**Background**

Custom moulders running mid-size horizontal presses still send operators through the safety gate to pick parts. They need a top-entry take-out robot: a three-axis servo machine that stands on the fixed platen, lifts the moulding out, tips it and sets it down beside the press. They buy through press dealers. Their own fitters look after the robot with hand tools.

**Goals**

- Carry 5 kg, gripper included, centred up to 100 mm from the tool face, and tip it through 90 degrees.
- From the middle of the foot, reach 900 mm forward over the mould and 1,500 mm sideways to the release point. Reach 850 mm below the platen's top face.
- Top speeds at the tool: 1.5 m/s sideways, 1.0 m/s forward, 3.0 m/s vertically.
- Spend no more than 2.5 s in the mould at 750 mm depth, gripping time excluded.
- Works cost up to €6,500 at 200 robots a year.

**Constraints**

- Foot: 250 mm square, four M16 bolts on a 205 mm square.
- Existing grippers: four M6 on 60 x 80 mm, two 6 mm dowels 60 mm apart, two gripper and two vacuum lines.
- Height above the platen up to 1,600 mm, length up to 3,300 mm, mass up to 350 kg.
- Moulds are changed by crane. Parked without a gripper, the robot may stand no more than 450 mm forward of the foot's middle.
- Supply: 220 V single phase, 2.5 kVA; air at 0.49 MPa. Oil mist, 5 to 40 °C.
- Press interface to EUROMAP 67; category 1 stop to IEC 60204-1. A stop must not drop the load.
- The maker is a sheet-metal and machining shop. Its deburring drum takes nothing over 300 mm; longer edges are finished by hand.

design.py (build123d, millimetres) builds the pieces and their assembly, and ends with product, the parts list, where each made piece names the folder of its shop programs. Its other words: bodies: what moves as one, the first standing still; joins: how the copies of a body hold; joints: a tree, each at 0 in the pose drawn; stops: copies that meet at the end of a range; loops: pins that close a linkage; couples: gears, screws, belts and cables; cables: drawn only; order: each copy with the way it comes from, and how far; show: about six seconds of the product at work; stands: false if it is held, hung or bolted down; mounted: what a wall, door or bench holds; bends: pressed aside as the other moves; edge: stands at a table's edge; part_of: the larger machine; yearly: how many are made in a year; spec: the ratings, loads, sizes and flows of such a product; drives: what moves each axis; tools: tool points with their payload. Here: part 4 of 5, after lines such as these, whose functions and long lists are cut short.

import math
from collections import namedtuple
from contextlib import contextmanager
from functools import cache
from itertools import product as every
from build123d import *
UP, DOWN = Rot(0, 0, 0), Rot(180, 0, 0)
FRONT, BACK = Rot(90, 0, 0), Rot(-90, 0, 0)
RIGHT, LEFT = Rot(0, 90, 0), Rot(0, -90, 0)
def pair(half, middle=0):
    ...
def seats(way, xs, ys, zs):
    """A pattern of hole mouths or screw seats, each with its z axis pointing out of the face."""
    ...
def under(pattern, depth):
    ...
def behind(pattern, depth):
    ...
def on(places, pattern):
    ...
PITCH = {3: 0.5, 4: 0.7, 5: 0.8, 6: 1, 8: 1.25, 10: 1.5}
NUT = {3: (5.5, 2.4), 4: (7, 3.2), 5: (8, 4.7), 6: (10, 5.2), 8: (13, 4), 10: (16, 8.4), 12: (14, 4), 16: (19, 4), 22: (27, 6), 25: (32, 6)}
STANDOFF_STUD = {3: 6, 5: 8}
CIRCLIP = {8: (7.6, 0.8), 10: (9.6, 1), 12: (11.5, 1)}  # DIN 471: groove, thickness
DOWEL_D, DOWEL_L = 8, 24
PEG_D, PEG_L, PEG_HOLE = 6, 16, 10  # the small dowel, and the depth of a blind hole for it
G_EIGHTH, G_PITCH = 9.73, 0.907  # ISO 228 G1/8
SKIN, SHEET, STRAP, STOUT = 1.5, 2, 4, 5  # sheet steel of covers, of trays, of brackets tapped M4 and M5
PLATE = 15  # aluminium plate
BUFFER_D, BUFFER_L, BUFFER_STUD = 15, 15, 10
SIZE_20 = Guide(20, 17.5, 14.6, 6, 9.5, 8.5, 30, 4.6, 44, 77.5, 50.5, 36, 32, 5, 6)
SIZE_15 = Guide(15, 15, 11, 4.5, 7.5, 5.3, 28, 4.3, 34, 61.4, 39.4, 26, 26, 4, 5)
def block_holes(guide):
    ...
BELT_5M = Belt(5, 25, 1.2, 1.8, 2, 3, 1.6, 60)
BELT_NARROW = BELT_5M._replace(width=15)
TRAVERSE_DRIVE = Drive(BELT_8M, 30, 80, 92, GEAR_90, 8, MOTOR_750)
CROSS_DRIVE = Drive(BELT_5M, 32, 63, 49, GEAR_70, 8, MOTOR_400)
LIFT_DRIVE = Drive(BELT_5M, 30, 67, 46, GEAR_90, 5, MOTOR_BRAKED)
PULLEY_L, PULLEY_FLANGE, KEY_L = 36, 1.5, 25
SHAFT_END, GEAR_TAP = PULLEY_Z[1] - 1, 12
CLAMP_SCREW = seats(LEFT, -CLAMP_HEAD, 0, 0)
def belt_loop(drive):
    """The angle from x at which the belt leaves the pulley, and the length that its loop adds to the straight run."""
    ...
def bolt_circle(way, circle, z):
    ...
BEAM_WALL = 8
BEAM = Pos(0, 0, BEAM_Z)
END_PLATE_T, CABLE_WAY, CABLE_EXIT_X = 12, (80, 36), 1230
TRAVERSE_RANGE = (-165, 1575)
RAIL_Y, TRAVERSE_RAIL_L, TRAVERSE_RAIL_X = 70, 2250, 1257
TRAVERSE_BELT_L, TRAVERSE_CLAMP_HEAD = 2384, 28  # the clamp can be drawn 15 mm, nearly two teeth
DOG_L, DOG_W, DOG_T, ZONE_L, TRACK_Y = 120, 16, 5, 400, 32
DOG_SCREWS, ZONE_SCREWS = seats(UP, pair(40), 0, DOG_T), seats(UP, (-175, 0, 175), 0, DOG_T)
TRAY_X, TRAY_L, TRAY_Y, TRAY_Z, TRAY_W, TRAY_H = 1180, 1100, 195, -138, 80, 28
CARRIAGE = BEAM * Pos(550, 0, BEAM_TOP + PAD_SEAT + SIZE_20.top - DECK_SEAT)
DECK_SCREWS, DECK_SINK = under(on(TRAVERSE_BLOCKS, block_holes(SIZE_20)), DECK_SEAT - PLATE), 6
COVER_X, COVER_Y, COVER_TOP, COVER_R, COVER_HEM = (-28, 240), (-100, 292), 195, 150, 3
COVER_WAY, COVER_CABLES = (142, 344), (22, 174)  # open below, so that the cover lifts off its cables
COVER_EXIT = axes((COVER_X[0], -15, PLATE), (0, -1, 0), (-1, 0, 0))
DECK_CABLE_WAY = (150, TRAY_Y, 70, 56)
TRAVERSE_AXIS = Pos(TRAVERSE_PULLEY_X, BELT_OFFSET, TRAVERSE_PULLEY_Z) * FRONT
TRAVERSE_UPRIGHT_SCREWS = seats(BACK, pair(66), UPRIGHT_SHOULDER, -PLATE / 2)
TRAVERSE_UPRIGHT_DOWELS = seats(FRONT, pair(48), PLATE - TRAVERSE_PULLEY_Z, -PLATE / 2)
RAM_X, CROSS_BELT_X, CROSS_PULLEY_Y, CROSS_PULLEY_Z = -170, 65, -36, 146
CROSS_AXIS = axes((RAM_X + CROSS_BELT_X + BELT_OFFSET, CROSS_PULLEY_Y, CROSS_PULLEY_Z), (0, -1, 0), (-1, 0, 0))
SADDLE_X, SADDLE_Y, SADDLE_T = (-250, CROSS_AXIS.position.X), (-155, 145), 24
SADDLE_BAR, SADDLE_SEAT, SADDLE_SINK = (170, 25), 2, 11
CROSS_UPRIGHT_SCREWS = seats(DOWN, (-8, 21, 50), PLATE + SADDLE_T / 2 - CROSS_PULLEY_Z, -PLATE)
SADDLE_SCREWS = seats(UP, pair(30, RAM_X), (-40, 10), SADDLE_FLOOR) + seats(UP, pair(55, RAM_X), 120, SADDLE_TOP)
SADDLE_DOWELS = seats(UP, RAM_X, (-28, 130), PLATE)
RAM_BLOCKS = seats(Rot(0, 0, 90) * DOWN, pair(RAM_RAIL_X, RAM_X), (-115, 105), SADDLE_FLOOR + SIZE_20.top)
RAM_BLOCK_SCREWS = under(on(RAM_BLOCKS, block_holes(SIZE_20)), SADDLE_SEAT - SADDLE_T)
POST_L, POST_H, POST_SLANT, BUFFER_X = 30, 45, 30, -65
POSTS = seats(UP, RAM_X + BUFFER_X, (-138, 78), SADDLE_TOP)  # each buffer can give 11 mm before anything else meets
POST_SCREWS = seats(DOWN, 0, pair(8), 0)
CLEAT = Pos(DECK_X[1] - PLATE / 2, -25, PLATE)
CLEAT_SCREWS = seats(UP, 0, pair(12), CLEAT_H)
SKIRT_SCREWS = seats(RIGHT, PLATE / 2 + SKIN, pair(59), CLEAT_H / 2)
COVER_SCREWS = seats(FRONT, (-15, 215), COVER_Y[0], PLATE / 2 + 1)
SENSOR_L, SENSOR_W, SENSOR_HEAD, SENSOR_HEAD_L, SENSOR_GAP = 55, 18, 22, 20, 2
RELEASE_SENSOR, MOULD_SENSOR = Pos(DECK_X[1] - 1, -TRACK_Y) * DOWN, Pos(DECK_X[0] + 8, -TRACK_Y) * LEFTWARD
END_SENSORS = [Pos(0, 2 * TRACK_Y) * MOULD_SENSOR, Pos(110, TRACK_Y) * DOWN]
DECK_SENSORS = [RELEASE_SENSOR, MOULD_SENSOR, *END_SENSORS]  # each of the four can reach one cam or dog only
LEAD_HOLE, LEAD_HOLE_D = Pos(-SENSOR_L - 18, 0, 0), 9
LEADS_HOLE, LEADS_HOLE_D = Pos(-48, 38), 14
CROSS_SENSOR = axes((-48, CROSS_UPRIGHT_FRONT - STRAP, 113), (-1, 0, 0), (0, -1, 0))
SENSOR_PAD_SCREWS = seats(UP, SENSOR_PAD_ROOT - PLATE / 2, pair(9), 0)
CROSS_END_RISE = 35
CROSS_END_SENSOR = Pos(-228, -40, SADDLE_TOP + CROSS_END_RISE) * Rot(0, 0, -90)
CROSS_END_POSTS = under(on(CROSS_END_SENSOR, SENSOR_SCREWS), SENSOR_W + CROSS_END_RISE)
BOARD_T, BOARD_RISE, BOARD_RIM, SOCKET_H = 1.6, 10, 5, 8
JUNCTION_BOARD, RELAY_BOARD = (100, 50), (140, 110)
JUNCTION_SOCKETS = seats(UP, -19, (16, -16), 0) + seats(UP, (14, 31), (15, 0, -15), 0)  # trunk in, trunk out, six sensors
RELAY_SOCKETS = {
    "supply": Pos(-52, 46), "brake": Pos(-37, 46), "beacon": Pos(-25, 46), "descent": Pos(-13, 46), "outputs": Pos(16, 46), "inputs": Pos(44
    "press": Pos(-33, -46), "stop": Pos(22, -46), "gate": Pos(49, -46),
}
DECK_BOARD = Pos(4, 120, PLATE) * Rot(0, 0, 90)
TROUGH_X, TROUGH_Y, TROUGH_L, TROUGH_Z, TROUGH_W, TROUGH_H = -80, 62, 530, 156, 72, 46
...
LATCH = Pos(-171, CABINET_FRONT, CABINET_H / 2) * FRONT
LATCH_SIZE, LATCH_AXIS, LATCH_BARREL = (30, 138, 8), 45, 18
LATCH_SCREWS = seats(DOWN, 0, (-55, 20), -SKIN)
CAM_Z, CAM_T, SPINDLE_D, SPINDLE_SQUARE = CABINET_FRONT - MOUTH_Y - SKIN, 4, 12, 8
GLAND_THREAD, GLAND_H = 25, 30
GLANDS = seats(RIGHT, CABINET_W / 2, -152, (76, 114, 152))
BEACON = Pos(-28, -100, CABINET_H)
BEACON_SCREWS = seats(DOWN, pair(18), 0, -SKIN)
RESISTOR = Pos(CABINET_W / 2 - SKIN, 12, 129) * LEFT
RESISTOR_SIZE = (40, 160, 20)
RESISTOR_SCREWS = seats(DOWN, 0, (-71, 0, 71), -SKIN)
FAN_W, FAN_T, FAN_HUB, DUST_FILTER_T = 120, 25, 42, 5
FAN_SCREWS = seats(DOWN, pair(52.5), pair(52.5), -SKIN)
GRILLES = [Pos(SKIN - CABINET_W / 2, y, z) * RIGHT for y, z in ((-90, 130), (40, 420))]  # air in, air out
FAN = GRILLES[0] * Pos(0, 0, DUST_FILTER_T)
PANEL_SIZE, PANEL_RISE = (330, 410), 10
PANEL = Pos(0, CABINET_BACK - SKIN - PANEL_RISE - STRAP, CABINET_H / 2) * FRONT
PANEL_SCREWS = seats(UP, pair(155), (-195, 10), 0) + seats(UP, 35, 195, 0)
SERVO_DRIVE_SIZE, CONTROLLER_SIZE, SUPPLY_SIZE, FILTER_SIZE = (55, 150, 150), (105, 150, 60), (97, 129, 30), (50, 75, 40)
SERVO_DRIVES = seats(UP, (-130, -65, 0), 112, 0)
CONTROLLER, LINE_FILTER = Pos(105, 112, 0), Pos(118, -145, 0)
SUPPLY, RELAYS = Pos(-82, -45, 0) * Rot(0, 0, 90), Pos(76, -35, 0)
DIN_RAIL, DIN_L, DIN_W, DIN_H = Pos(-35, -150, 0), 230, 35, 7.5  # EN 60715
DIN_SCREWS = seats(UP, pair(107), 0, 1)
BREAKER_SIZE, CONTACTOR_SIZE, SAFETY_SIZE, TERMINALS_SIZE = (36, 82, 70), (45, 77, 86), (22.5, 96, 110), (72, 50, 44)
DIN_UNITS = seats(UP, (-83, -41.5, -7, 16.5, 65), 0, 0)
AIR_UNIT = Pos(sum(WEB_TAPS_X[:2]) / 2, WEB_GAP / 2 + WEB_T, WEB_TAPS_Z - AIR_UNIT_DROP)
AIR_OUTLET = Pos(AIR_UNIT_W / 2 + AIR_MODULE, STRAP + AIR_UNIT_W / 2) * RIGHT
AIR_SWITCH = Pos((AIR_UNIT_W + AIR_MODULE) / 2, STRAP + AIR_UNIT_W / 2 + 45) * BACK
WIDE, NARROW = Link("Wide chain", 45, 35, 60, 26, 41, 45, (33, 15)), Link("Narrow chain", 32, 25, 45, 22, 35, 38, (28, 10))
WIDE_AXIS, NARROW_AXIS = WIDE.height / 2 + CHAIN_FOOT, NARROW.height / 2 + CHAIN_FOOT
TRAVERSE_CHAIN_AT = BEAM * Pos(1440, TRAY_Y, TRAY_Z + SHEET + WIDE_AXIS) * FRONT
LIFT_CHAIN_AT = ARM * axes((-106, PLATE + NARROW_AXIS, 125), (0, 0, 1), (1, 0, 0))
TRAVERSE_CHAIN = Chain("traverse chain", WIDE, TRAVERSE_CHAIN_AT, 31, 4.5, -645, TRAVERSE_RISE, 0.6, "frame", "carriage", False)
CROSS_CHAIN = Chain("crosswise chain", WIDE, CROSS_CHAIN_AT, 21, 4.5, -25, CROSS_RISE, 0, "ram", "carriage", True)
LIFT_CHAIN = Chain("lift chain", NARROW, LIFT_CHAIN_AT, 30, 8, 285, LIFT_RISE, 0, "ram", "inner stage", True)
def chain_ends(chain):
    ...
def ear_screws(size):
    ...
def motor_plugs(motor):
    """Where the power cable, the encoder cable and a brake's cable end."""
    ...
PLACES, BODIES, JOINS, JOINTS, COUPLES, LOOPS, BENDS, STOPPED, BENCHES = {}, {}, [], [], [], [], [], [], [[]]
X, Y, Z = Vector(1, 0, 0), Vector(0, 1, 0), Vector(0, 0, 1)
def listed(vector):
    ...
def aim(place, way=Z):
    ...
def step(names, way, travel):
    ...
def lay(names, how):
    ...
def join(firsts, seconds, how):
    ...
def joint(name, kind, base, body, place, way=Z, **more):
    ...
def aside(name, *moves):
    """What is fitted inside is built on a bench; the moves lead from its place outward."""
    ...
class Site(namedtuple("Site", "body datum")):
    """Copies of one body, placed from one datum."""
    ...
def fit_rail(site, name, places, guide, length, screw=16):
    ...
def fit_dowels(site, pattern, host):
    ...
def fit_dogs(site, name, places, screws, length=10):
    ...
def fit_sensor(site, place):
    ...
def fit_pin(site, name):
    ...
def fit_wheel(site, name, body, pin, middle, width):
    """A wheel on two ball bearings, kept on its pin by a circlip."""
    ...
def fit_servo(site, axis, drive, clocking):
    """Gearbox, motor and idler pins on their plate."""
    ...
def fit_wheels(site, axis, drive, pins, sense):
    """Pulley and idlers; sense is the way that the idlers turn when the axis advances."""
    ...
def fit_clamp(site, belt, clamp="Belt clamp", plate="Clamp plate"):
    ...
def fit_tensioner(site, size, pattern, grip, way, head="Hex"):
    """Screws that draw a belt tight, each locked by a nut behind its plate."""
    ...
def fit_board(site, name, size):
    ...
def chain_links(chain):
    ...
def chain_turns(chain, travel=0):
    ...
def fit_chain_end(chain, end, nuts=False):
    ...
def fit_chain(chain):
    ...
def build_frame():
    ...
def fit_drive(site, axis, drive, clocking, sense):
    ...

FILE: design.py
def build_carriage():
    deck = Site("carriage", CARRIAGE)
    with aside("carriage", Z * 150):
        plate = deck.put("Carriage plate")
        fit_dowels(deck, behind(on(TRAVERSE_AXIS, TRAVERSE_UPRIGHT_DOWELS), 0), plate)
        join(deck.put("Dowel", under(SADDLE_DOWELS, DOWEL_L / 2)), plate, "press")
        for sensor in DECK_SENSORS:
            fit_sensor(deck, sensor)
        fit_chain_end(TRAVERSE_CHAIN, 1)
        fit_board(deck.at(DECK_BOARD), "Junction board", JUNCTION_BOARD)
    deck.screw("M5x10", under(DECK_SCREWS, DECK_SINK))
    with aside("saddle", Z * 14, X * -200):
        deck.put("Saddle")
        deck.put("Guide block 20", RAM_BLOCKS, Z)
        deck.screw("M5x16", under(RAM_BLOCK_SCREWS, SADDLE_SINK))
        deck.put("Buffer post", POSTS)
        deck.screw("M6x25", under(on(POSTS, POST_SCREWS), SADDLE_SINK - SADDLE_T))
        deck.put(f"Standoff M3x{CROSS_END_RISE}", CROSS_END_POSTS)
        fit_sensor(deck, CROSS_END_SENSOR)
    deck.screw("M6x35", SADDLE_SCREWS)
    fit_drive(deck.at(TRAVERSE_AXIS), "traverse", TRAVERSE_DRIVE, 0, -1)
    deck.screw("M8x55", on(TRAVERSE_AXIS, TRAVERSE_UPRIGHT_SCREWS))
    fit_drive(deck.at(CROSS_AXIS), "crosswise", CROSS_DRIVE, 90, 1)
    deck.screw("M6x30", on(CROSS_AXIS, CROSS_UPRIGHT_SCREWS))
    deck.put("Sensor pad", CROSS_SENSOR)
    deck.screw("M4x10", on(CROSS_SENSOR, SENSOR_PAD_SCREWS), "Button")
    fit_sensor(deck, CROSS_SENSOR)
    deck.put("Cover cleat", CLEAT)
    deck.screw("M5x30", on(CLEAT, CLEAT_SCREWS))
    deck.put("Trough stand", STAND)
    deck.screw("M6x16", on(STAND, STAND_SCREWS))
    with aside("trough", Z * 80):
        deck.put("Chain trough", Pos(TROUGH_X, TROUGH_Y, TROUGH_Z))
        fit_chain_end(CROSS_CHAIN, 1, nuts=True)
    deck.screw("M5x8", on(STAND, TROUGH_SCREWS), "Button")


def build_ram():
    ram, head = Site("ram", RAM), Site("ram", ARM)
    fit_dowels(ram, RAM_DOWELS, ram.put("Ram"))
    fit_dogs(ram, "Switch dog", RAM_DOGS, DOG_SCREWS, 12)
    fit_rail(ram, "Ram rail", RAM_RAILS, SIZE_20, RAM_RAIL_L)
    with aside("head", Y * -120):
        head.put("Head plate")
        pins = fit_servo(head.at(LIFT_AXIS), "lift", LIFT_DRIVE, -90)
        head.put("Buffer", HEAD_BUFFERS, travel=30)
        fit_chain_end(LIFT_CHAIN, 0)
    ram.screw("M8x25", under(RAM_PORTS, 8.5 - PLATE))
    with aside("crosswise belt", X * 80):
        ram.put("Crosswise belt", CROSS_BELT)
        fit_clamp(ram.at(CROSS_BELT), BELT_5M)
    ram.screw("M6x16", under(on(CROSS_BELT, CLAMP_SCREW), 7 - PLATE))
    head.put("Guide block 20", LIFT_BLOCKS, -Y)
    head.screw("M5x12", under(on(LIFT_BLOCKS, block_holes(SIZE_20)), 8 - PLATE))
    fit_wheels(head.at(LIFT_AXIS), "lift", LIFT_DRIVE, pins, -1)
    fit_sensor(head, LIFT_END_SENSOR)
    head.put("Belt stay", UP, X)
    head.screw("M5x16", STAY_SCREWS)
    head.put("Nose guard", UP, Y)
    head.screw("M4x10", NOSE_GUARD_SCREWS, "Button")


def build_stages():
    arm, stage, inner = Site("middle stage", ARM), Site("middle stage", ARM * MIDDLE), Site("inner stage", ARM)
    with aside("middle stage", Z * 450):
        stage.put("Middle stage")
        fit_rail(stage, "Lift rail", LIFT_RAIL, SIZE_20, LIFT_RAIL_L)
        fit_rail(stage, "Stage rail", STAGE_RAIL, SIZE_15, STAGE_RAIL_L)
        stage.put("Lift flag", FLAG, -X)
        stage.screw("M4x10", on(FLAG, FLAG_SCREWS), "Button")
        fit_dogs(stage, "Lift dog", LIFT_DOGS, DOG_SCREWS)
    stage.put("Stop lug", LIFT_LUG)
    stage.screw("M5x50", on(LIFT_LUG, LUG_SCREWS))
    arm.put("Stage plate", STAGE_PLATES[0], -Z)
    stage.screw("M6x25", behind(MIDDLE_PORTS, MIDDLE_L + STAGE_PLATE_T))
    arm.put("Buffer", STAGE_PLATES[0] * CATCH, travel=30)
    with aside("inner stage", Z * 1150):
        inner.put("Carrier", CARRIER)
        inner.put("Guide block 15", on(CARRIER, STAGE_BLOCKS), Y)
        inner.screw("M4x8", under(on(on(CARRIER, STAGE_BLOCKS), block_holes(SIZE_15)), 4.2 - CARRIER_SIZE[1]))
        fit_dowels(inner.at(INNER), INNER_DOWELS, inner.put("Inner stage", INNER, -Y))
        inner.screw("M6x16", on(CARRIER, CARRIER_SCREWS))
        inner.put("Stage cap", INNER * Pos(0, 0, INNER_L))
        inner.screw("M5x12", on(INNER, under(INNER_PORTS, -SHEET)))
    arm.put("Stage plate", STAGE_PLATES[1])
    stage.screw("M6x25", under(MIDDLE_PORTS, -STAGE_PLATE_T))


def fit_arm_belts():
    arm, head, inner = Site("middle stage", ARM), Site("ram", ARM), Site("inner stage", ARM)
    with aside("lift belt", Y * -120):
        arm.put("Lift belt", LIFT_BELT)
        fit_clamp(arm.at(LIFT_BELT), BELT_5M)
        fit_clamp(arm.at(LIFT_BELT * Pos(LIFT_BELT_L, 0) * Rot(0, 0, 180)), BELT_5M)
    arm.screw("M6x20", under(on(LIFT_BELT, CLAMP_SCREW), -STAGE_PLATE_T))
    fit_tensioner(arm, "M6x35", behind(on(LIFT_BELT, CLAMP_SCREW), MIDDLE_L + STAGE_PLATE_T), STAGE_PLATE_T, -X, "Cap")
    for name, pillar in zip(("lower pulley", "upper pulley"), PILLARS):
        with aside(f"{name} pillar", Y * -80):
            arm.put("Pulley pillar", pillar)
            pin = fit_pin(arm.at(pillar), "Doubler pin")
            fit_wheel(arm.at(pillar), "Doubler pulley", name, pin, DOUBLER_COLLAR + DOUBLER_W / 2, DOUBLER_W)
    arm.screw("M6x25", under(on(PILLARS[0], PILLAR_SCREWS), -STAGE_PLATE_T))
    top = DOUBLER_Z + DOUBLER_SPAN + PILLAR_AXIS
    stack = arm.at(Pos(DOUBLER_X, PILLAR_Y + PLATE / 2, top))
    stack.put("Pillar packer", UP, Y)
    for k in range(round((MIDDLE_Z + MIDDLE_L - top - PILLAR_PACKER) / PILLAR_SHIM)):
        stack.put("Pillar shim", Pos(0, 0, PILLAR_PACKER + k * PILLAR_SHIM), Y)
    arm.screw("M6x35", behind(on(PILLARS[0], PILLAR_SCREWS), MIDDLE_L + STAGE_PLATE_T))
    lay(arm.add("Doubler belt", Pos(DOUBLER_X, INNER_Y, DOUBLER_Z + DOUBLER_SPAN / 2) * ALONG_Z), "threaded")
    head.put("Belt grip", HEAD_GRIP, -Y)
    head.screw("M4x16", on(HEAD_GRIP, GRIP_SCREWS))
    inner.put("Grip shim", INNER_GRIP * Pos(0, 0, BELT_NARROW.thick), -Y)
    inner.put("Belt grip", INNER_GRIP, -Y)
    inner.screw("M4x20", on(INNER_GRIP, GRIP_SCREWS))


def fit_chain_plate():
    stage = Site("inner stage", ARM * INNER)
    with aside("chain plate", Y * -80):
        stage.put("Chain plate", ELBOW)
        fit_chain_end(LIFT_CHAIN, 1)
    stage.screw("M5x12", on(ELBOW, ELBOW_SCREWS), "Button")


def fit_axle(site, name, size, grip):
    """A headed pin along x, kept by a circlip."""
    pin = site.put(name, Pos(grip / 2, 0) * LEFT, X)
    join(site.put(f"Circlip {size}", Pos(-grip / 2, 0) * LEFT, travel=10), pin, "snap")
    return pin


def fit_flip_stop(site, length, reach, angle, meets):
    """A screw whose head stands so far out of its face, locked by a nut."""
    site.put("Nut M5", UP, travel=10)
    STOPPED.append({"joint": "flip", "at": angle, "between": [meets] + site.screw(f"M5x{length}", Pos(0, 0, reach - 5))})


def build_wrist():
    wrist, rod, flip = Site("inner stage", WRIST), Site("piston", WRIST), Site("tool", PIVOT)
    eye, lever = Pos(0, 0, EYE_Z), Pos(0, LEVER, LEVER)
    links = Site("flip links", WRIST * eye)
    wrist.put("Collar", UP, -Z)
    wrist.screw("M5x30", behind(INNER_PORTS, INNER_L - 14))
    with aside("cylinder", Z * -100):
        cylinder = step(wrist.add("Flip cylinder") + rod.add("Piston rod"), Z, 60)
        join(wrist.put("Reed switch", REEDS, travel=80), cylinder[:1], "clamp")
        wrist.put("Throttle", CYLINDER_PORTS)
        rod.put("Nut M8", ROD_END)
    pivot = wrist.put("Pivot block", UP, -Z)
    wrist.screw("M5x110", FORK_SCREWS)
    rod.put("Eye bolt", eye, -Z)
    join(Site(wrist.body, PIVOT).put("Bush", [side * Pos(0, 0, LUG_W / 2) for side in (LEFT, RIGHT)]), pivot, "press")
    for name, side in (("left", LEFT), ("right", RIGHT)):
        link = links.at(Rot(LINK_LEAN, 0, 0) * Pos(0, 0, -LINK_L / 2) * side * Pos(0, 0, (EYE_W + STOUT) / 2 + 0.1))
        with aside(f"{name} link", aim(link.datum) * 60):
            bar = link.put("Flip link")
            join(link.put("Link bush", seats(UP, pair(LINK_L / 2), 0, -STOUT / 2), travel=15), bar, "press")
    fit_axle(rod.at(eye), "Rod pin", LINK_PIN_D, EYE_GRIP)
    fit_flip_stop(wrist.at(FLAT_STOP), 25, FLAT_STOP.position.Z - PIVOT_Z - FLIP_TOP, 0, "Flip bracket-1")
    fit_flip_stop(wrist.at(UPRIGHT_STOP), 16, -FLIP_BASE[0] - LUG_R, 90, "Tool plate-1")
    with aside("tool", Z * -80):
        cheeks = flip.put("Flip bracket")
        Site(flip.body, TOOL).put("Tool plate", UP, -Z)
        Site(flip.body, TOOL).screw("M5x12", TOOL_SCREWS, "Sunk")
    join(fit_axle(flip, "Pivot pin", PIVOT_D, FLIP_GRIP) + fit_axle(flip.at(lever), "Lever pin", LINK_PIN_D, FLIP_GRIP), cheeks, "press")
    coupler = wrist.at(COUPLER)
    coupler.put("Coupler bracket", UP, X)
    coupler.screw("M4x12", COUPLER_SCREWS)
    coupler.put("Union", UNIONS)
    coupler.put("Tool socket", TOOL_SOCKET)
    coupler.put("Nut M12", behind(UNIONS + [TOOL_SOCKET], STOUT))


def build_valve_station():
    ram = Site("ram", RAM)
    ram.put("Standoff M5x40", SHELF_POSTS)
    with aside("valve shelf", Y * 60):
        ram.put("Valve shelf")
        ram.put("Chain mast")
        ram.screw("M5x10", MAST_SCREWS, "Button")
    ram.screw("M5x10", under(SHELF_POSTS, RAM_H - SHELF_TOP), "Button")
    ram.screw("M5x12", SHELF_SCREWS, "Button")
    ram.put("Valve block", VALVES)
    ram.screw("M4x25", on(VALVES, VALVE_SCREWS))
    fit_board(ram.at(HEAD_BOARD), "Junction board", JUNCTION_BOARD)
    fit_chain_end(CROSS_CHAIN, 0)


def fit_covers():
    deck, ram, head, arm = Site("carriage", CARRIAGE), Site("ram", RAM), Site("ram", ARM), Site("middle stage", ARM)
    with aside("carriage cover", Z * 400):
        cover, front = deck.put("Carriage cover"), deck.put("Cover front", UP, -Y)
        join(front + deck.put("Cover back", Pos(0, COVER_Y[1]), Y), cover, "weld")
        join(deck.put("Cover edge trim", COVER_EXIT), cover, "snap")
    deck.screw("M4x8", COVER_SCREWS + on(CLEAT, SKIRT_SCREWS), "Button")
    build_valve_station()
    with aside("valve hood", Z * 220):
        hood, right = ram.put("Valve hood"), ram.put("Hood right side", UP, X)
        join(right, hood, "weld")
        ram.put("Ejector", EJECTORS, -Z)
        ram.put("Nut M16", EJECTORS, travel=20)
        ram.put("Silencer", under(EJECTORS, -EJECTOR_NECK))
        join(ram.put("Vacuum switch", DISPLAYS), right, "snap")
        ram.put("Hood spacer", HOOD_SPACER, -X)
        ram.screw("M4x8", HOOD_TIES[0], "Button")
    ram.screw("M4x6", HOOD_SCREWS[1], "Button")
    with aside("hood side", X * -4, Z * 220):
        left = ram.put("Hood left side")
        join(ram.put("Hood edge trim", HOOD_EXIT), left, "snap")
    ram.screw("M4x6", HOOD_SCREWS[0], "Button")
    ram.screw("M4x8", HOOD_TIES[1], "Button")
    head.put("Standoff M5x65", GUARD_POSTS)
    with aside("drive guard", Y * -4, X * -260):
        join(head.put("Drive guard"), head.put("Guard rim", UP, Y), "weld")
        bar = head.put("Sensor bar", UP, Y)
        join(head.put("Guard grommet", under([LIFT_SENSOR * LEAD_HOLE], -SKIN)), bar, "snap")
        fit_sensor(head, LIFT_SENSOR)
    head.screw("M5x12", under(GUARD_POSTS, -GUARD_DEPTH - SKIN), "Button")
    arm.put("Arm cover", UP, X, 125)
    arm.screw("M4x8", on(STAGE_PLATES, SLEEVE_SCREWS), "Button")
    ram.put("Tail cap", TAIL_CAP)
    ram.screw("M4x8", on(TAIL_CAP, TAIL_CAP_SCREWS), "Button")


def build_cabinet():
    box, panel, door = Site("frame", CABINET), Site("frame", CABINET * PANEL), Site("door", CABINET)
    latch = Site("latch", CABINET * LATCH * Pos(0, LATCH_AXIS))
    with aside("cabinet", X * -80):
        shell = box.put("Cabinet shell")
        join(shell, Site("frame", BEAM).put("Wall stiffener", STIFFENERS, -X) + box.put("Earth stud", SHELL_STUD), "weld")
        frame = box.put("Door frame", Pos(0, MOUTH_Y), -Y)
        join(shell, frame + box.put("Cabinet floor", UP, -Z) + box.put("Cabinet roof", ROOF, Z), "weld")
        join(box.put("Door gasket", Pos(0, MOUTH_Y - GASKET_T), -Y), frame, "glue")
        box.put("Cable gland", GLANDS)
        box.reach_in("Nut M25", behind(GLANDS, SKIN))
        step(box.add("Beacon base", BEACON) + box.add("Beacon lens", BEACON), Z, 60)
        box.reach_in("Button screw M4x8", on(BEACON, BEACON_SCREWS), 90)
        box.reach_in("Braking resistor", [RESISTOR])
        box.screw("M4x8", on(RESISTOR, RESISTOR_SCREWS), "Button")
        box.reach_in("Dust filter", GRILLES)
        box.screw("M4x10", on(GRILLES[1], FAN_SCREWS), "Button")
        box.reach_in("Nut M4", behind(on(GRILLES[1], FAN_SCREWS), SKIN + DUST_FILTER_T))
        box.put("Nut M5", under([SHELL_STUD], -1))
        panel.put("Standoff M5x10", under(PANEL_SCREWS, STRAP + PANEL_RISE))
        panel.put("Nut M5", behind(PANEL_SCREWS, STRAP + PANEL_RISE + SKIN))
    Site("frame", BEAM).reach_in("Cap screw M8x16", CABINET_SCREWS)
    Site("frame", BEAM).reach_in("Button screw M5x10", FRAME_EARTH)
    with aside("panel", Y * -450):
        panel.put("Mounting panel")
        panel.screw("M4x6", PANEL_EARTH, "Button")
        for name, places, size in (("Servo drive", SERVO_DRIVES, SERVO_DRIVE_SIZE), ("Controller", CONTROLLER, CONTROLLER_SIZE), ("Power supply", SUPPLY, SUPPLY_SIZE), ("Line filter", LINE_FILTER, FILTER_SIZE)):
            panel.put(name, places, travel=180)
            panel.screw("M4x8", on(places, ear_screws(size)))
        fit_board(panel.at(RELAYS), "Relay board", RELAY_BOARD)
        rail = panel.put("DIN rail", DIN_RAIL)
        panel.screw("M4x6", on(DIN_RAIL, DIN_SCREWS), "Button")
        for name, place in zip(("Circuit breaker", "Contactor", "Safety relay", "Safety relay", "Terminal row"), DIN_UNITS):
            join(panel.put(name, DIN_RAIL * place), rail, "snap")
    panel.screw("M5x10", PANEL_SCREWS, "Button")
    step(box.add("Fan", FAN) + Site("fan", CABINET).add("Fan rotor", FAN), X, 40)
    box.screw("M4x35", on(GRILLES[0], FAN_SCREWS), "Button")
    box.put("Nut M4", behind(on(FAN, FAN_SCREWS), SKIN + FAN_T), travel=10)
    with aside("door", X * 12, Y * -80):
        join(door.put("Door", DOOR), door.put("Earth stud", DOOR_STUD), "weld")
        door.put("Nut M5", under([DOOR_STUD], -1))
        door.put("Hinge leaf", HINGES, -Y)
        step(door.add("Latch body", LATCH) + latch.add("Latch handle"), -Y, 60)
        door.screw("M4x6", on(HINGES, LEAF_SCREWS) + on(LATCH, LATCH_SCREWS), "Button")
        latch.put("Latch cam", UP, Y)
        latch.screw("M4x6", Pos(0, 0, CAM_Z - CAM_T) * DOWN, "Button")
    box.put("Hinge eye", HINGE_EYES, -Y)
    box.screw("M4x8", on(HINGE_EYES, HINGE_SCREWS), "Button")
    box.put("Hinge pin", HINGES, travel=70)
    joint("door", "hinge", "frame", "door", CABINET * HINGES[0], range=[0, 120], after={"latch": 90}, holds_by="hand")
    joint("latch", "hinge", "door", "latch", latch.datum, range=[0, 90], holds_by=["Latch cam-1", "Door frame-1"])
    joint("fan", "hinge", "frame", "fan", CABINET * FAN)

def build_robot():
    """Puts the robot together from the foot outward."""
    joint("traverse", "slide", "frame", "carriage", CARRIAGE, X, range=list(TRAVERSE_RANGE))
    joint("crosswise", "slide", "carriage", "ram", RAM, -Y, range=[0, CROSS_STROKE])
    joint("lift", "slide", "ram", "middle stage", ARM, -Z, range=[0, LIFT_STROKE])
    joint("second stage", "slide", "middle stage", "inner stage", ARM, -Z, range=[0, LIFT_STROKE])
    joint("flip", "hinge", "inner stage", "tool", PIVOT, -X, range=[0, 90])
    joint("piston", "slide", "inner stage", "piston", WRIST, -Z, range=[0, 2 * LEVER])
    joint("flip links", "hinge", "piston", "flip links", WRIST * Pos(0, 0, EYE_Z), X, range=[-5, 25])
    LOOPS.append({"between": ["flip links", "tool"], "at": listed((PIVOT * Pos(0, LEVER, LEVER)).position), "axis": listed(X)})
    build_frame()
    build_carriage()
    with aside("ram", Y * -1100):
        build_ram()
        build_stages()
        fit_arm_belts()
        fit_chain_plate()
        build_wrist()
    ram = Site("ram", RAM)
    fit_clamp(ram.at(CROSS_BELT * Pos(CROSS_BELT_L, 0) * Rot(0, 0, 180)), BELT_5M)
    ram.put("Tension lug", TAIL_LUGS[0])
    ram.put("Stop lug", TAIL_LUGS[1])
    ram.screw("M5x40", on(TAIL_LUGS[0], TENSION_LUG_SCREWS))
    ram.screw("M5x50", on(TAIL_LUGS[1], LUG_SCREWS))
    ram.put("Buffer", Pos(BUFFER_X, TAIL_Y - LUG_SIZE[1] / 2, CROSS_BELT_Z) * FRONT, travel=30)
    fit_tensioner(ram, "M6x40", seats(BACK, CROSS_BELT_X, TAIL_Y + LUG_SIZE[1] / 2, CROSS_BELT_Z), LUG_SIZE[1], Z)
    fit_covers()
    for chain in (TRAVERSE_CHAIN, CROSS_CHAIN, LIFT_CHAIN):
        fit_chain(chain)
    build_cabinet()


build_robot()


# ======== Cables and air tubes

CABLES = []
POWER_D, ENCODER_D, SIGNAL_D, AIR_D, TUBE_D, LEAD_D, REED_LEAD_D, TOOL_LEAD_D = 9, 6.5, 9, 10, 6, 4, 2.8, 3.5


def spot(place, *shift):
    return (place * Pos(*shift)).position


def route(body, diameter, *corners):
    """Points along straight legs, with room for a bend of four diameters at each corner."""
    points, bend = [], 4 * diameter
    for k, (a, b) in enumerate(zip(corners, corners[1:])):
        way, length, first, last = (b - a).normalized(), (b - a).length, k == 0, k == len(corners) - 2
        start, end = 0 if first else bend, length if last else length - bend
        stations = [start, end] if end - start > diameter else [0 if first else length if last else length / 2]
        points += [[body, listed(a + way * station), listed(way)] for station in stations]
    return points


def through(chain, row, lane, backward=False):
    points = [[link.body, listed(spot(link.datum, chain.link.pitch / 2, row, lane)), listed(aim(link.datum, -X if backward else X))] for link in chain_links(chain)]
    return points[::-1] if backward else points


def bracket(chain, end, row, lane):
    return spot(chain_ends(chain)[1] if end else chain.start, (2 * end - 1) * chain.link.pitch / 2, row, lane)


def cable(diameter, *parts, finish="black rubber"):
    CABLES.append({"d": diameter, "finish": finish, "through": [point for part in parts for point in part]})


def plug(place, clear=45):
    """The last leg of a cable, straight into its socket."""
    return spot(place, 0, 0, clear), place.position


def sockets(board_place, pattern):
    return on(board_place * Pos(0, 0, BOARD_RISE + BOARD_T + SOCKET_H), pattern)


def relay_socket(name, x=0):
    return sockets(CABINET * PANEL * RELAYS, [RELAY_SOCKETS[name] * Pos(x, 0)])[0]


def face(place, size, x=0, y=0):
    return CABINET * PANEL * place * Pos(x, y, size[2])


def along_beam(source, row, lane):
    """Into the beam and along it; the drives' sockets lie in front of its mouth, so their cables come back in a bow."""
    (x, y, z), mouth = source.position, spot(BEAM, -55, -lane, row)
    front, side = y - 90 + lane, lane - 130
    way = [Vector(x, mouth.Y, z), mouth] if y > mouth.Y else [Vector(x, front, z), Vector(side, front, z), Vector(side, mouth.Y, mouth.Z)]
    return [source.position, *way, spot(BEAM, CABLE_EXIT_X + lane, -lane, row)]


def trunk(diameter, source, row, lane, level, *onward):
    """From the cabinet along the inside of the beam, through the traverse chain and up into the carriage cover."""
    frame = [*along_beam(source, row, lane), spot(BEAM, CABLE_EXIT_X + lane, TRAY_Y - lane, row), spot(TRAVERSE_CHAIN_AT, -100, row, lane)]
    x, y = DECK_CABLE_WAY[0] - row, TRAY_Y - lane
    deck = [bracket(TRAVERSE_CHAIN, 1, row, lane), spot(CARRIAGE, x, y, -WIDE_AXIS - row), spot(CARRIAGE, x, y, level), *onward]
    return route("frame", diameter, *frame, bracket(TRAVERSE_CHAIN, 0, row, lane)) + through(TRAVERSE_CHAIN, row, lane) + route("carriage", diameter, *deck)


def to_trough(lane):
    y, z = COVER_CABLES
    return spot(CARRIAGE, 30, y - lane, z), spot(CARRIAGE, TROUGH_X - lane, y - lane, z + 5), bracket(CROSS_CHAIN, 1, 0, lane)


def to_hood(diameter, lane, *onward):
    x = TROUGH_X - RAM_X - lane
    return through(CROSS_CHAIN, 0, lane, True) + route("ram", diameter, bracket(CROSS_CHAIN, 0, 0, lane), spot(RAM, x, 242, 314), spot(RAM, x, 165, 285), *onward)


def to_lift_motor(diameter, source, row, lane, next_lane, socket):
    window = RAM * Pos(0, HOOD_WAY_Y + 30 + next_lane, HOOD_WAY_Z)
    onward = to_hood(diameter, next_lane, spot(window, 40, 0, 0), spot(window, -60, 0, 0), *plug(socket, 60))
    cable(diameter, trunk(diameter, source, row, lane, 150, *to_trough(next_lane)), onward)


def down_the_arm(diameter, source, row, lane, side, *onward):
    """From the hood through the lift chain, down the inside of the inner stage and out above the wrist."""
    x, y, _ = (RAM.inverse() * LIFT_CHAIN_AT * Pos(0, row, lane)).position
    window = Pos(0, HOOD_WAY_Y - 28 + 2 * row, HOOD_WAY_Z - lane)
    head = [*source, spot(RAM * window, 20, 0, 0), spot(RAM * window, x, 0, 0), spot(RAM, x, 80 + row, 122 - row), spot(RAM, x, y, 122 - row), bracket(LIFT_CHAIN, 0, row, lane)]
    stage, top, low = ARM * INNER, TUBE_IN_Z + lane, TUBE_OUT_Z + side * lane
    arm = [spot(stage, (ARM.inverse() * LIFT_CHAIN_AT).position.X + lane, row, top), spot(stage, lane + 6, row, top), spot(stage, lane - 6 * side, row, low), spot(stage, 48 * side, row, low)]
    cable(diameter, route("ram", diameter, *head), through(LIFT_CHAIN, row, lane), route("inner stage", diameter, bracket(LIFT_CHAIN, 1, row, lane), *arm, *onward))


def wire_axes():
    deck, head = sockets(CARRIAGE * DECK_BOARD, JUNCTION_SOCKETS), sockets(RAM * HEAD_BOARD, JUNCTION_SOCKETS)
    for name, drive, amplifier, lane in zip(("Traverse", "Crosswise", "Lift"), (TRAVERSE_DRIVE, CROSS_DRIVE, LIFT_DRIVE), SERVO_DRIVES, (-17, -6, 6)):
        for diameter, socket, row in zip((POWER_D, ENCODER_D), on(PLACES[f"{name} motor"], motor_plugs(drive.motor)), (-6, 6)):
            source = face(amplifier, SERVO_DRIVE_SIZE, 0, 2.5 * row - 45)
            if name == "Lift":
                to_lift_motor(diameter, source, row, lane, row, socket)
            else:
                cable(diameter, trunk(diameter, source, row, lane, 155, *plug(socket)))
    to_lift_motor(LEAD_D, relay_socket("brake"), 12, 0, 0.6, on(PLACES["Lift motor"], motor_plugs(LIFT_DRIVE.motor))[2])
    cable(SIGNAL_D, trunk(SIGNAL_D, face(CONTROLLER, CONTROLLER_SIZE, -35, -55), 6, 17, 145, *plug(deck[0], 115)))
    cable(SIGNAL_D, route("carriage", SIGNAL_D, *plug(deck[1], 110)[::-1], *to_trough(-17)), to_hood(SIGNAL_D, -17, spot(head[0], 0, -68, 76), *plug(head[0], 60)))
    regulator, pressure = AIR_UNIT * AIR_OUTLET, plug(AIR_UNIT * AIR_SWITCH, 20)
    hose = route("frame", AIR_D, *plug(regulator, 80)[::-1], spot(TRAVERSE_CHAIN_AT, -330, -6, 17), bracket(TRAVERSE_CHAIN, 0, -6, 17))
    moving = [point for point in trunk(AIR_D, regulator, -6, 17, 150, *to_trough(17)) if point[0] != "frame"]
    cable(AIR_D, hose, moving, to_hood(AIR_D, 17, *plug(RAM * VALVES * VALVE_INLET, 70)))
    cable(LEAD_D, route("ram", LEAD_D, *plug(head[1], 60)[::-1], *plug(RAM * VALVES * VALVE_SOCKET, 25)))
    cable(LEAD_D, route("frame", LEAD_D, *along_beam(face(CONTROLLER, CONTROLLER_SIZE, -20, -55), 0, -28), spot(BEAM, CABLE_EXIT_X - 28, 130, 0), *pressure))
    wire_switches(deck[2:], head[2:4])
    return head


def switch_lead(body, datum, sensor, socket, *way):
    cable(LEAD_D, route(body, LEAD_D, spot(datum * sensor, -SENSOR_L, 0, SENSOR_W / 2), *[spot(datum, *point) for point in way], *plug(socket)))


def wire_switches(deck, head):
    hole, shared = RELEASE_SENSOR * LEAD_HOLE, LEADS_HOLE
    ways = {
        RELEASE_SENSOR: [spot(hole, 0, 0, 9), spot(hole, 0, 0, -105), (140, 60, 125), (30, 110, 125)],
        MOULD_SENSOR: [(-120, -TRACK_Y, -6), spot(shared, -40, -6, -9), spot(shared, -1, -3, -10), spot(shared, -1, -3, 45), (-15, 47, 70)],
        END_SENSORS[0]: [spot(shared, -1, 3, -10), spot(shared, -1, 3, 50), (-15, 47, 76)],
        END_SENSORS[1]: [spot(shared, 3, 0, -9), spot(shared, 3, 0, 40), (-15, 47, 64)],
        CROSS_SENSOR: [(24, -114, 113), (24, -107, 86), (-45, -107, 86), (-45, -50, 95), (-12, 40, 100)],
        CROSS_END_SENSOR: [(-228, 42, 83), (-228, 45, 44), (-62, 47, 44), (-15, 50, 58)],
    }
    for (sensor, way), socket in zip(ways.items(), deck):
        switch_lead("carriage", CARRIAGE, sensor, socket, *way)
    window, top, end = ARM.inverse() * RAM * Pos(0, HOOD_WAY_Y, HOOD_WAY_Z + 15), LIFT_SENSOR * LEAD_HOLE, LIFT_END_SENSOR * LEAD_HOLE
    switch_lead("ram", ARM, LIFT_SENSOR, head[0], spot(top, 0, 0, 11), spot(top, 0, 0, -17), (-113, -55, 128), (-142, 0, 130), spot(window, -70, 0, 0), spot(window, 30, 0, 0))
    switch_lead("ram", ARM, LIFT_END_SENSOR, head[1], spot(end, 0, 0, 11), spot(end, 0, 0, -60), spot(window, -25, 6, -125), spot(window, -25, 6, 0), spot(window, 30, 6, 0))


def pipe_wrist(head):
    ports, ejectors = on(RAM * VALVES, VALVE_PORTS), on(RAM, EJECTORS)
    unions = on(WRIST * COUPLER, UNIONS)
    suction = on(ejectors, [EJECTOR_SUCTION])
    ends = on(on(WRIST, CYLINDER_PORTS), [THROTTLE_MOUTH]) + under(unions, -UNION_Z[1])
    for k, (source, end) in enumerate(zip([ports[5], *ports[:3], *suction], ends)):  # flip, grippers, vacuum
        row, lane = 6.3 * math.sin(k * math.pi / 3), 6.3 * math.cos(k * math.pi / 3)
        down_the_arm(TUBE_D, plug(source, 36)[::-1], row, lane, -1 if k < 2 else 1, *plug(end, 28))
    for k, (port, ejector, display, reed) in enumerate(zip(ports[3:5], ejectors, on(RAM, behind(DISPLAYS, DISPLAY_DEPTH)), on(WRIST, REEDS))):
        cable(TUBE_D, route("ram", TUBE_D, *plug(port, 55)[::-1], *plug(ejector * EJECTOR_INLET, 30)))
        cable(LEAD_D, route("ram", LEAD_D, *plug(ejector * EJECTOR_GAUGE, 22)[::-1], *plug(display * Pos(0, 7), 24)))
        cable(REED_LEAD_D, route("ram", REED_LEAD_D, *plug(display * Pos(0, -7), 14)[::-1], *plug(head[4 + k], 50)))
        down_the_arm(REED_LEAD_D, plug(head[6 + k], 60)[::-1], 3 * k - 1.5, 0, 1, spot(WRIST, 42, -32, 40), spot(WRIST, 38, -34, -9), spot(reed, 10, -6, 16), spot(reed, 0, 0, REED_L / 2))
    down_the_arm(TOOL_LEAD_D, plug(head[1] * Pos(10, 0), 60)[::-1], 4.5, 7.8, 1, *plug(WRIST * COUPLER * TOOL_SOCKET * Pos(0, 0, TOOL_SOCKET_Z[1]), 24))
    low = under(unions[2:], -UNION_Z[0])  # a loop of tube shuts the two vacuum ports until a gripper is fitted
    bight = (spot(low[0], 0, 0, -48) + spot(low[1], 0, 0, -48)) / 2
    cable(TUBE_D, [["inner stage", listed(at), listed(way)] for at, way in ((low[0].position, -Z), (bight, X), (low[1].position, Z))])


def wire_cabinet():
    sizes = (BREAKER_SIZE, CONTACTOR_SIZE, SAFETY_SIZE, SAFETY_SIZE, TERMINALS_SIZE)
    breaker, contactor, stop, gate, terminals = (face(DIN_RAIL * place, size) for place, size in zip(DIN_UNITS, sizes))
    mains_filter, supply, controller = face(LINE_FILTER, FILTER_SIZE), face(SUPPLY, SUPPLY_SIZE, 0, -50), face(CONTROLLER, CONTROLLER_SIZE, 0, 30)
    drives = [face(place, SERVO_DRIVE_SIZE, 0, 40) for place in SERVO_DRIVES]
    mains, press, pendant = on(CABINET, behind(GLANDS, -GLAND_H))
    shell, door, beacon = on(CABINET, under([SHELL_STUD, DOOR_STUD], -STUD_L) + behind([BEACON], -20))
    earths = [shell] + under(on(BEAM, FRAME_EARTH) + on(CABINET * PANEL, PANEL_EARTH), -2.5)
    fan, resistor = on(CABINET, [FAN * Pos(40, 54, FAN_T), RESISTOR * Pos(0, -70, RESISTOR_SIZE[2])])
    up, down, left, right = Pos(0, 15), Pos(0, -15), Pos(-8, 0), Pos(8, 0)
    wires = [
        (11, mains, terminals * down), (8, terminals * up, breaker * down), (8, breaker * up, mains_filter * down), (8, mains_filter * up, contactor * down),
        *[(7, contactor * up * shift, drive * up) for shift, drive in zip((left, Pos(), right), drives)], (6, mains_filter * right, supply * Pos(-30, 0)), (5, resistor, drives[2] * right),
        (5, supply * left, controller * up), (5, supply * right, relay_socket("supply")), (4, supply * Pos(20, 0), stop * up), (4, supply * Pos(-20, 0), gate * up), (3, supply * Pos(30, 0), fan),
        (5, controller * left, drives[2] * down), (5, drives[2] * left, drives[1] * down), (5, drives[1] * left, drives[0] * down), (9, controller * right, pendant), (4, relay_socket("beacon"), beacon),
        # the moulding machine's interface
        (11, relay_socket("press"), press), (6, controller * down, relay_socket("outputs")), (6, relay_socket("inputs"), controller * down * Pos(20, 0)),
        (3, relay_socket("descent"), drives[2] * down * right), (6, relay_socket("stop"), stop * down * right), (4, relay_socket("gate"), gate * down),
        # the stop circuit: button, the two relays' contacts in series, contactor coil and mirror contact, torque off, brake, warnings
        (4, pendant, stop * down), (5, stop * up * right, gate * up * left), (3, gate, contactor * right), (3, contactor * left, stop),
        *[(4, gate * down * shift, drive * down * left) for shift, drive in zip((left, right, Pos(0, -8)), drives)],
        (3, gate * left, relay_socket("supply", 3.5)), (3, stop * right, controller), (3, gate * right, controller * Pos(20, 0)),
        *[(3.5, earth, terminals * Pos(-30 + 6 * k, 0)) for k, earth in enumerate(earths)],
    ]
    for k, (diameter, *ends) in enumerate(wires):
        level = spot(CABINET * PANEL, 0, 0, 190 + 2 * k).Y
        a, b = (plug(end, end.position.Y - level if aim(end).Y < -0.5 else 85) for end in ends)
        cable(diameter, route("frame", diameter, *a[::-1], *b))
    cable(3.5, route("frame", 3.5, *plug(shell, 50)[::-1], spot(door, 0, 70, 60)), route("door", 3.5, *plug(door, 30)))  # the door's earth, with slack to open


pipe_wrist(wire_axes())
wire_cabinet()


# ======== The working cycle


def cycle(moves):
    pose, steps = {"traverse": 0, "crosswise": 0, "lift": 0, "flip": 0}, []
    chains = {"traverse": (TRAVERSE_CHAIN, 1, 90), "crosswise": (CROSS_CHAIN, 1, 15), "lift": (LIFT_CHAIN, -2, 32)}  # chain, its travel per mm, longest step
    for goal, seconds in moves:
        moving = {axis: chains[axis] for axis in goal if axis in chains}
        count = max([1] + [math.ceil(abs(goal[axis] - pose[axis]) / longest) for axis, (_, _, longest) in moving.items()])
        for k in range(1, count + 1):
            move = {axis: pose[axis] + (goal[axis] - pose[axis]) * k / count for axis in goal}
            for axis, (chain, gain, _) in moving.items():
                move |= {f"{chain.name} {n + 1}": b - a for n, (a, b) in enumerate(zip(chain_turns(chain), chain_turns(chain, gain * move[axis]))) if n not in (0, chain.count - 4)}
            steps.append({"move": {name: round(value, 3) for name, value in move.items()}, "seconds": round(seconds / count, 3), "steady": True})
        pose |= goal
    return steps


SHOW = [
    ({"crosswise": 270, "flip": 90}, 0.6),  # over the open mould, tool plate upright
    ({"lift": 384}, 0.6),
    ({"crosswise": 360}, 0.3),  # onto the moulding
    ({"crosswise": 270}, 0.3),
    ({"lift": 0}, 0.6),
    ({"traverse": 1350, "flip": 0}, 1.2),  # out past the safety door
    ({"lift": 256}, 0.5),  # down to the conveyor
    ({"lift": 0}, 0.5),
    ({"traverse": 0, "crosswise": 0}, 1.4),
]

# ======== Pieces

STEEL, SHEET_STEEL, ALUMINIUM, PROFILE = "mild steel S235", "steel DC01", "aluminium 6061-T6", "aluminium 6063-T6"
WHITE, BLACK = "#f2f1ef paint", "black paint"
MADE = {
    (STEEL, WHITE): ["Foot", "Pedestal side", "Pedestal wall", "Inner rib", "Outer rib", "Belly", "Top plate", "Beam", "Rail pad", "Beam end plate", "Trough stand", "Valve shelf", "Lift flag", "Wall stiffener"],
    (STEEL, BLACK): ["Cabinet bracket", "Tray hanger", "Belt stay", "Chain mast", "Sensor bar", "Sensor pad", "Coupler bracket"],
    (STEEL, "blackened steel"): ["Belt anchor", "Belt clamp", "Clamp plate", "Traverse clamp", "Traverse clamp plate", "Switch dog", "Zone cam", "Lift dog", "Shaft washer", "Pulley washer", "Flip link", "Grip shim", "Pillar packer"],
    (SHEET_STEEL, "blackened steel"): ["Pillar shim"],
    (SHEET_STEEL, WHITE): ["Carriage cover", "Cover front", "Cover back", "Chain trough", "Tail cap", "Drive guard", "Guard rim", "Valve hood", "Hood right side", "Hood left side",
                           "Arm cover", "Nose guard", "Stage cap", "Cabinet shell", "Door frame", "Cabinet floor", "Cabinet roof", "Door"],
    (SHEET_STEEL, "light grey paint"): ["Chain tray"],
    (STEEL, "zinc steel"): ["Mounting panel"],
    ("alloy steel 42CrMo4", "blackened steel"): ["Idler pin"],  # quenched and tempered bar, about 30 HRC
    ("steel C45", "blackened steel"): ["Doubler pin"],
    ("steel C45", "chrome"): ["Pivot pin", "Lever pin", "Rod pin"],
    (ALUMINIUM, BLACK): ["End stop", "Near stop", "Carriage plate", "Saddle", "Buffer post", "Tension lug", "Stop lug", "Stage plate", "Belt grip", "Chain plate", "Tool plate"],
    (ALUMINIUM, "aluminium"): ["Traverse upright", "Crosswise upright", "Idler", "Traverse idler", "Cover cleat", "Head plate", "Pulley pillar", "Carrier", "Collar", "Pivot block", "Flip bracket"],
    (PROFILE, WHITE): ["Ram", "Middle stage", "Inner stage"],
    ("ABS", WHITE): ["Nose cap"],
    ("foam", "black foam"): ["Door gasket"],
    ("FR4", "green plastic"): ["Junction board", "Relay board"],
}


def thread(seat, size, depth, male=False, pitch=None):
    return {"male": male, "d": size, "pitch": pitch or PITCH[size], "from": listed(seat.position), "to": listed(under([seat], depth)[0].position)}


def tapped(pattern, size, depth):
    return [thread(seat, size, depth) for seat in pattern]


def bought(name, material, finish, grams, threads=None, **more):
    return {"bought": name, "material": material, "finish": finish, "grams": grams, **({"threads": threads} if threads else {}), **more}


def fasteners():
    standards = {"Cap screw": "ISO4762", "Button screw": "ISO7380", "Sunk screw": "ISO10642", "Hex screw": "ISO4017", "Nut": "ISO4032"}
    pieces = {}
    for name in PLACES:
        kind, _, size = name.rpartition(" ")
        if kind in standards:
            pieces[name] = {"bought": f"{standards[kind]} {size}", "finish": "blackened steel" if kind == "Cap screw" else "zinc steel"}
        elif kind == "Standoff":
            size, length = map(int, size[1:].split("x"))
            stud, flats = STANDOFF_STUD[size], NUT[size][0]
            threads = [thread(UP, size, stud, True), thread(Pos(0, 0, length), size, stud)]
            pieces[name] = bought(f"male-female hexagon standoff M{size} x {length} + {stud}, {flats} across flats, steel", "steel", "zinc steel", round(0.0068 * flats**2 * length, 1), threads)
        elif kind == "Circlip":
            groove, width = CIRCLIP[int(size)]
            pieces[name] = bought(f"shaft circlip DIN 471 {size} x {width}, groove {groove} x {width + 0.1:.1f}", "spring steel", "blackened spring steel", 0.4)
        elif kind == "Key":
            pieces[name] = bought(f"parallel key DIN6885 A {size} x {size} x {KEY_L}, steel C45", "steel C45", "bright steel", round(0.186 * int(size) ** 2, 1))
    for size, pitch, material, finish in ((UNION_THREAD, 1, "brass", "nickel"), (EJECTOR_THREAD, 1, "brass", "nickel"), (GLAND_THREAD, 1.5, "PA6", "black plastic")):
        pieces[f"Nut M{size}"] = bought(f"panel nut M{size} x {pitch}", material, finish, round(size / 8, 1), [thread(DOWN, size, NUT[size][1], pitch=pitch)])
    return pieces | {"Nut M8": {"bought": "ISO4035 M8"}, "Dowel": {"bought": f"ISO2338 {DOWEL_D}x{DOWEL_L}"}, "Small dowel": {"bought": f"ISO2338 {PEG_D}x{PEG_L}"}}


def axis_pieces(name, drive, motor_name, motor_grams, pulley_grams, belt_length):
    gear, motor, belt, loop = drive.gear, drive.motor, drive.belt, belt_loop(drive)[1]
    teeth = math.ceil((belt_length + loop) / belt.pitch)
    gear_name = f"planetary gearbox size {gear.size}, ratio {drive.ratio}:1, keyed shaft {gear.shaft}, clamping hub {motor.shaft}, reinforced output bearings for {gear.radial} N radial"
    housing = tapped(bolt_circle(UP, gear.circle, -PLATE), gear.screw, GEAR_TAP) + tapped(bolt_circle(DOWN, motor.circle, -PLATE - gear.length), motor.screw, GEAR_TAP)
    belt_name, per_mm = f"timing belt HTD {belt.pitch}M, {belt.width} wide, steel cord, open, {teeth} teeth, {teeth * belt.pitch} long", belt.width * belt.pitch * 0.0008
    return {
        f"{name} motor": bought(motor_name, "aluminium", "black paint", 0.7 * motor_grams),
        f"{name} rotor": bought(motor_name, "steel", "bright steel", 0.25 * motor_grams),
        f"{name} encoder": bought(motor_name, "PA6", "black plastic", 0.05 * motor_grams),
        **({f"{name} brake": bought(motor_name, "steel", "black paint", 800)} if motor.brake else {}),
        f"{name} gearbox": bought(gear_name, "steel", "aluminium", 0.62 * gear.grams, housing),
        f"{name} gearbox input": bought(gear_name, "steel", "bright steel", 0.08 * gear.grams),
        f"{name} gearbox output": bought(gear_name, "steel", "bright steel", 0.3 * gear.grams, tapped([Pos(0, 0, SHAFT_END)], gear.thread, gear.tap)),
        f"{name} pulley": bought(f"timing pulley HTD {belt.pitch}M, {drive.teeth} teeth, {belt.width} mm belt, bore {gear.shaft}, keyway", "steel C45", "blackened steel", pulley_grams),
        f"{name} belt": bought(belt_name, "rubber", "black rubber", round(per_mm * belt_length), flexible=True),
        f"{name} belt loop": bought(belt_name, "rubber", "black rubber", round(per_mm * loop), flexible=True),
    }


def unit(name, material, parts):
    """The parts of one bought unit, each with its finish, grams and threads."""
    return {part: bought(name, material, *facts) for part, facts in parts.items()}


PIECES = {
    **{name: {"folder": name.lower().replace(" ", "_"), "material": material, "finish": finish} for (material, finish), names in MADE.items() for name in names},
    **fasteners(),
    **axis_pieces("Traverse", TRAVERSE_DRIVE, "AC servo motor 220 V 750 W, 2.4 N m, 3000 rpm, 17 bit encoder", 2600, 1000, TRAVERSE_BELT_L),
    **axis_pieces("Crosswise", CROSS_DRIVE, "AC servo motor 220 V 400 W, 1.27 N m, 3000 rpm, 17 bit encoder", 1400, 420, CROSS_BELT_L),
    **axis_pieces("Lift", LIFT_DRIVE, "AC servo motor 220 V 750 W, 2.4 N m, 3000 rpm, 17 bit encoder, 24 V spring-applied brake 3.2 N m", 2600, 330, LIFT_BELT_L),
    **{name: bought(f"profile rail size 20, {length} long", "hardened steel", "bright steel", round(2.21 * length)) for name, length in (("Traverse rail", TRAVERSE_RAIL_L), ("Ram rail", RAM_RAIL_L), ("Lift rail", LIFT_RAIL_L))},
    "Stage rail": bought(f"profile rail size 15, {STAGE_RAIL_L} long", "hardened steel", "bright steel", round(1.45 * STAGE_RAIL_L)),
    "Guide block 20": bought("ball carriage for profile rail size 20, standard, 17.8 kN", "hardened steel", "bright steel", 300, tapped(block_holes(SIZE_20), 5, SIZE_20.deep)),
    "Guide block 15": bought("ball carriage for profile rail size 15, standard, 11.4 kN", "hardened steel", "bright steel", 180, tapped(block_holes(SIZE_15), 4, SIZE_15.deep)),
    "Foot bolt": bought("socket cap screw M16, grade 12.9, drawn as far as the platen", "steel", "blackened steel", 75, hosted=True),
    "Bearing inner ring": {"bought": "BEARING 6001"},
    "Bearing outer ring": {"bought": "BEARING 6001"},
    "Bush": bought("flanged composite bush 10 x 12 x 12, flange 18", "mild steel strip with sintered bronze and PTFE lining", "tin-plated steel", 4),
    "Link bush": bought(f"composite bush {LINK_PIN_D} x {LINK_BUSH_D} x {STOUT}", "mild steel strip with sintered bronze and PTFE lining", "tin-plated steel", 1),
    "Hood spacer": bought(f"female hexagon spacer M4 x {HOOD_SPACER_L:g}, 7 across flats", "aluminium", "aluminium", 15, tapped(SPACER_ENDS, 4, SPACER_TAP)),
    "Doubler pulley": bought("timing idler pulley HTD 5M, 40 teeth, 15 mm belt, bore 28", "aluminium 6061", "aluminium", 125),
    "Doubler belt": bought(f"timing belt HTD 5M, 15 wide, steel cord, endless, {2 * DOUBLER_SPAN + DOUBLER_TEETH * BELT_NARROW.pitch} long", "rubber", "black rubber", 100, flexible=True),
    "Buffer": bought("urethane buffer 15 x 15 with steel stud M6", "rubber", "black rubber", 7, [thread(UP, 6, BUFFER_STUD, True)]),
    **{f"{link.name} {part}": bought(f"cable chain {part} {link.height} x {link.width}, pitch {link.pitch}", "PA6-GF30", "black plastic", grams) for link, grams in ((WIDE, 30), (NARROW, 15)) for part in ("link", "pin bracket", "eye bracket")},
    "Flip cylinder": bought("compact air cylinder 40 x 40 with air cushions, inside thread M8", "aluminium", "aluminium", 440, [thread(port, G_EIGHTH, 7, pitch=G_PITCH) for port in CYLINDER_PORTS]),
    "Piston rod": bought("compact air cylinder 40 x 40 with air cushions, inside thread M8", "stainless steel", "stainless steel", 100, tapped([ROD_END], 8, ROD_TAP)),
    "Eye bolt": bought(f"eye bolt DIN 444 LB M8 x {EYE_L}", "steel", "zinc steel", 20, [thread(Pos(0, 0, EYE_L), 8, EYE_L - EYE_D / 2, True)]),
    "Throttle": bought("one-way flow control elbow G1/8, 6 mm tube, swivelling, 10 bar", "brass", "nickel", 18, [thread(UP, G_EIGHTH, 5.5, True, G_PITCH)]),
    "Reed switch": bought("reed switch 24 V, clip-in, for a 4 mm round groove", "PA6", "black plastic", 1),
    "Union": bought("push-in bulkhead union M12 x 1, 6 mm tube, 10 bar", "brass", "nickel", 20, [thread(UP, UNION_THREAD, 18, True, 1)]),
    "Valve block": bought("manifold with one 5/3 closed-centre and four 5/2 solenoid valves 24 V 1 W, 8 bar", "aluminium", "aluminium", 800),
    "Ejector": bought(f"vacuum ejector, nozzle {EJECTOR_NOZZLE}, 6 mm supply and vacuum ports, 4 mm gauge port, exhaust through bulkhead M16 x 1", "aluminium", "dark grey paint", 110,
                      [thread(Pos(0, 0, EJECTOR_NECK), EJECTOR_THREAD, EJECTOR_NECK + SKIN, True, 1), thread(Pos(0, 0, EJECTOR_NECK), G_EIGHTH, 8, pitch=G_PITCH)]),
    "Silencer": bought("exhaust silencer G1/8", "PP", "dark grey plastic", 10, [thread(UP, G_EIGHTH, 6, True, G_PITCH)]),
    "Tool socket": bought("sensor socket M12, four poles, 24 V, panel mount, with moulded-on lead", "PA6", "black plastic", 12, [thread(UP, UNION_THREAD, -TOOL_SOCKET_Z[0], True, 1)]),
    "Vacuum switch": bought("digital vacuum switch 24 V, 30 x 30, with snap-in panel adapter", "PBT-GF30", "light grey plastic", 40),
    "Air unit": bought("air filter-regulator with gauge, lockable shut-off valve, non-return valve, 24 V pressure switch and bracket, 10 mm tube, 10 bar", "aluminium", "light grey paint", 950),
    **unit("inductive proximity switch 18 square, 24 V PNP, 4 mm range", "PBT-GF30", {"Proximity switch": ("dark grey plastic", 20), "Sensing head": ("#f0552b plastic", 15)}),
    **unit("cabinet corner hinge 64, loose pin", "zinc", {
        "Hinge eye": (BLACK, 35, tapped(under(HINGE_SCREWS, SKIN), 4, 8)), "Hinge leaf": (BLACK, 50, tapped(under(LEAF_SCREWS, SKIN), 4, 5.2)), "Hinge pin": (BLACK, 7)}),
    **unit("cabinet lock with swing handle and quarter-turn cam", "zinc", {
        "Latch body": (BLACK, 180, tapped(under(LATCH_SCREWS, SKIN), 4, 6)), "Latch handle": (BLACK, 100, tapped([Pos(0, 0, CAM_Z - CAM_T + 0.5) * DOWN], 4, 9.5)), "Latch cam": ("zinc steel", 10)}),
    **{name: bought(f"rubber grommet strip for a {wall} mm edge, {length} long", "rubber", "black rubber", 5, flexible=True)
       for name, wall, length in (("Beam grommet", BEAM_WALL, 210), ("Cover edge trim", SKIN, 250), ("Hood edge trim", SKIN, 220))},
    "Guard grommet": bought(f"push-in rubber grommet for a {LEAD_HOLE_D} mm hole in a {SKIN + STOUT} mm wall", "rubber", "black rubber", 0.5, flexible=True),
    "Cable gland": bought("cable gland M25 x 1.5, cable 9 to 17 mm, nylon, IP68", "PA6", "black plastic", 20, [thread(UP, GLAND_THREAD, 10, True, 1.5)]),
    **unit("LED beacon with buzzer 24 V 3 W, 56 across", "PC", {"Beacon base": ("white plastic", 110, tapped(under(BEACON_SCREWS, SKIN), 4, 10)), "Beacon lens": ("#fa5035 plastic", 50)}),
    "Servo drive": bought("AC servo drive 220 V 750 W, 5 A rated, 15 A peak, two-channel safe torque off, dynamic brake and 40 W braking resistor built in", "PC-ABS", "dark grey plastic", 1200),
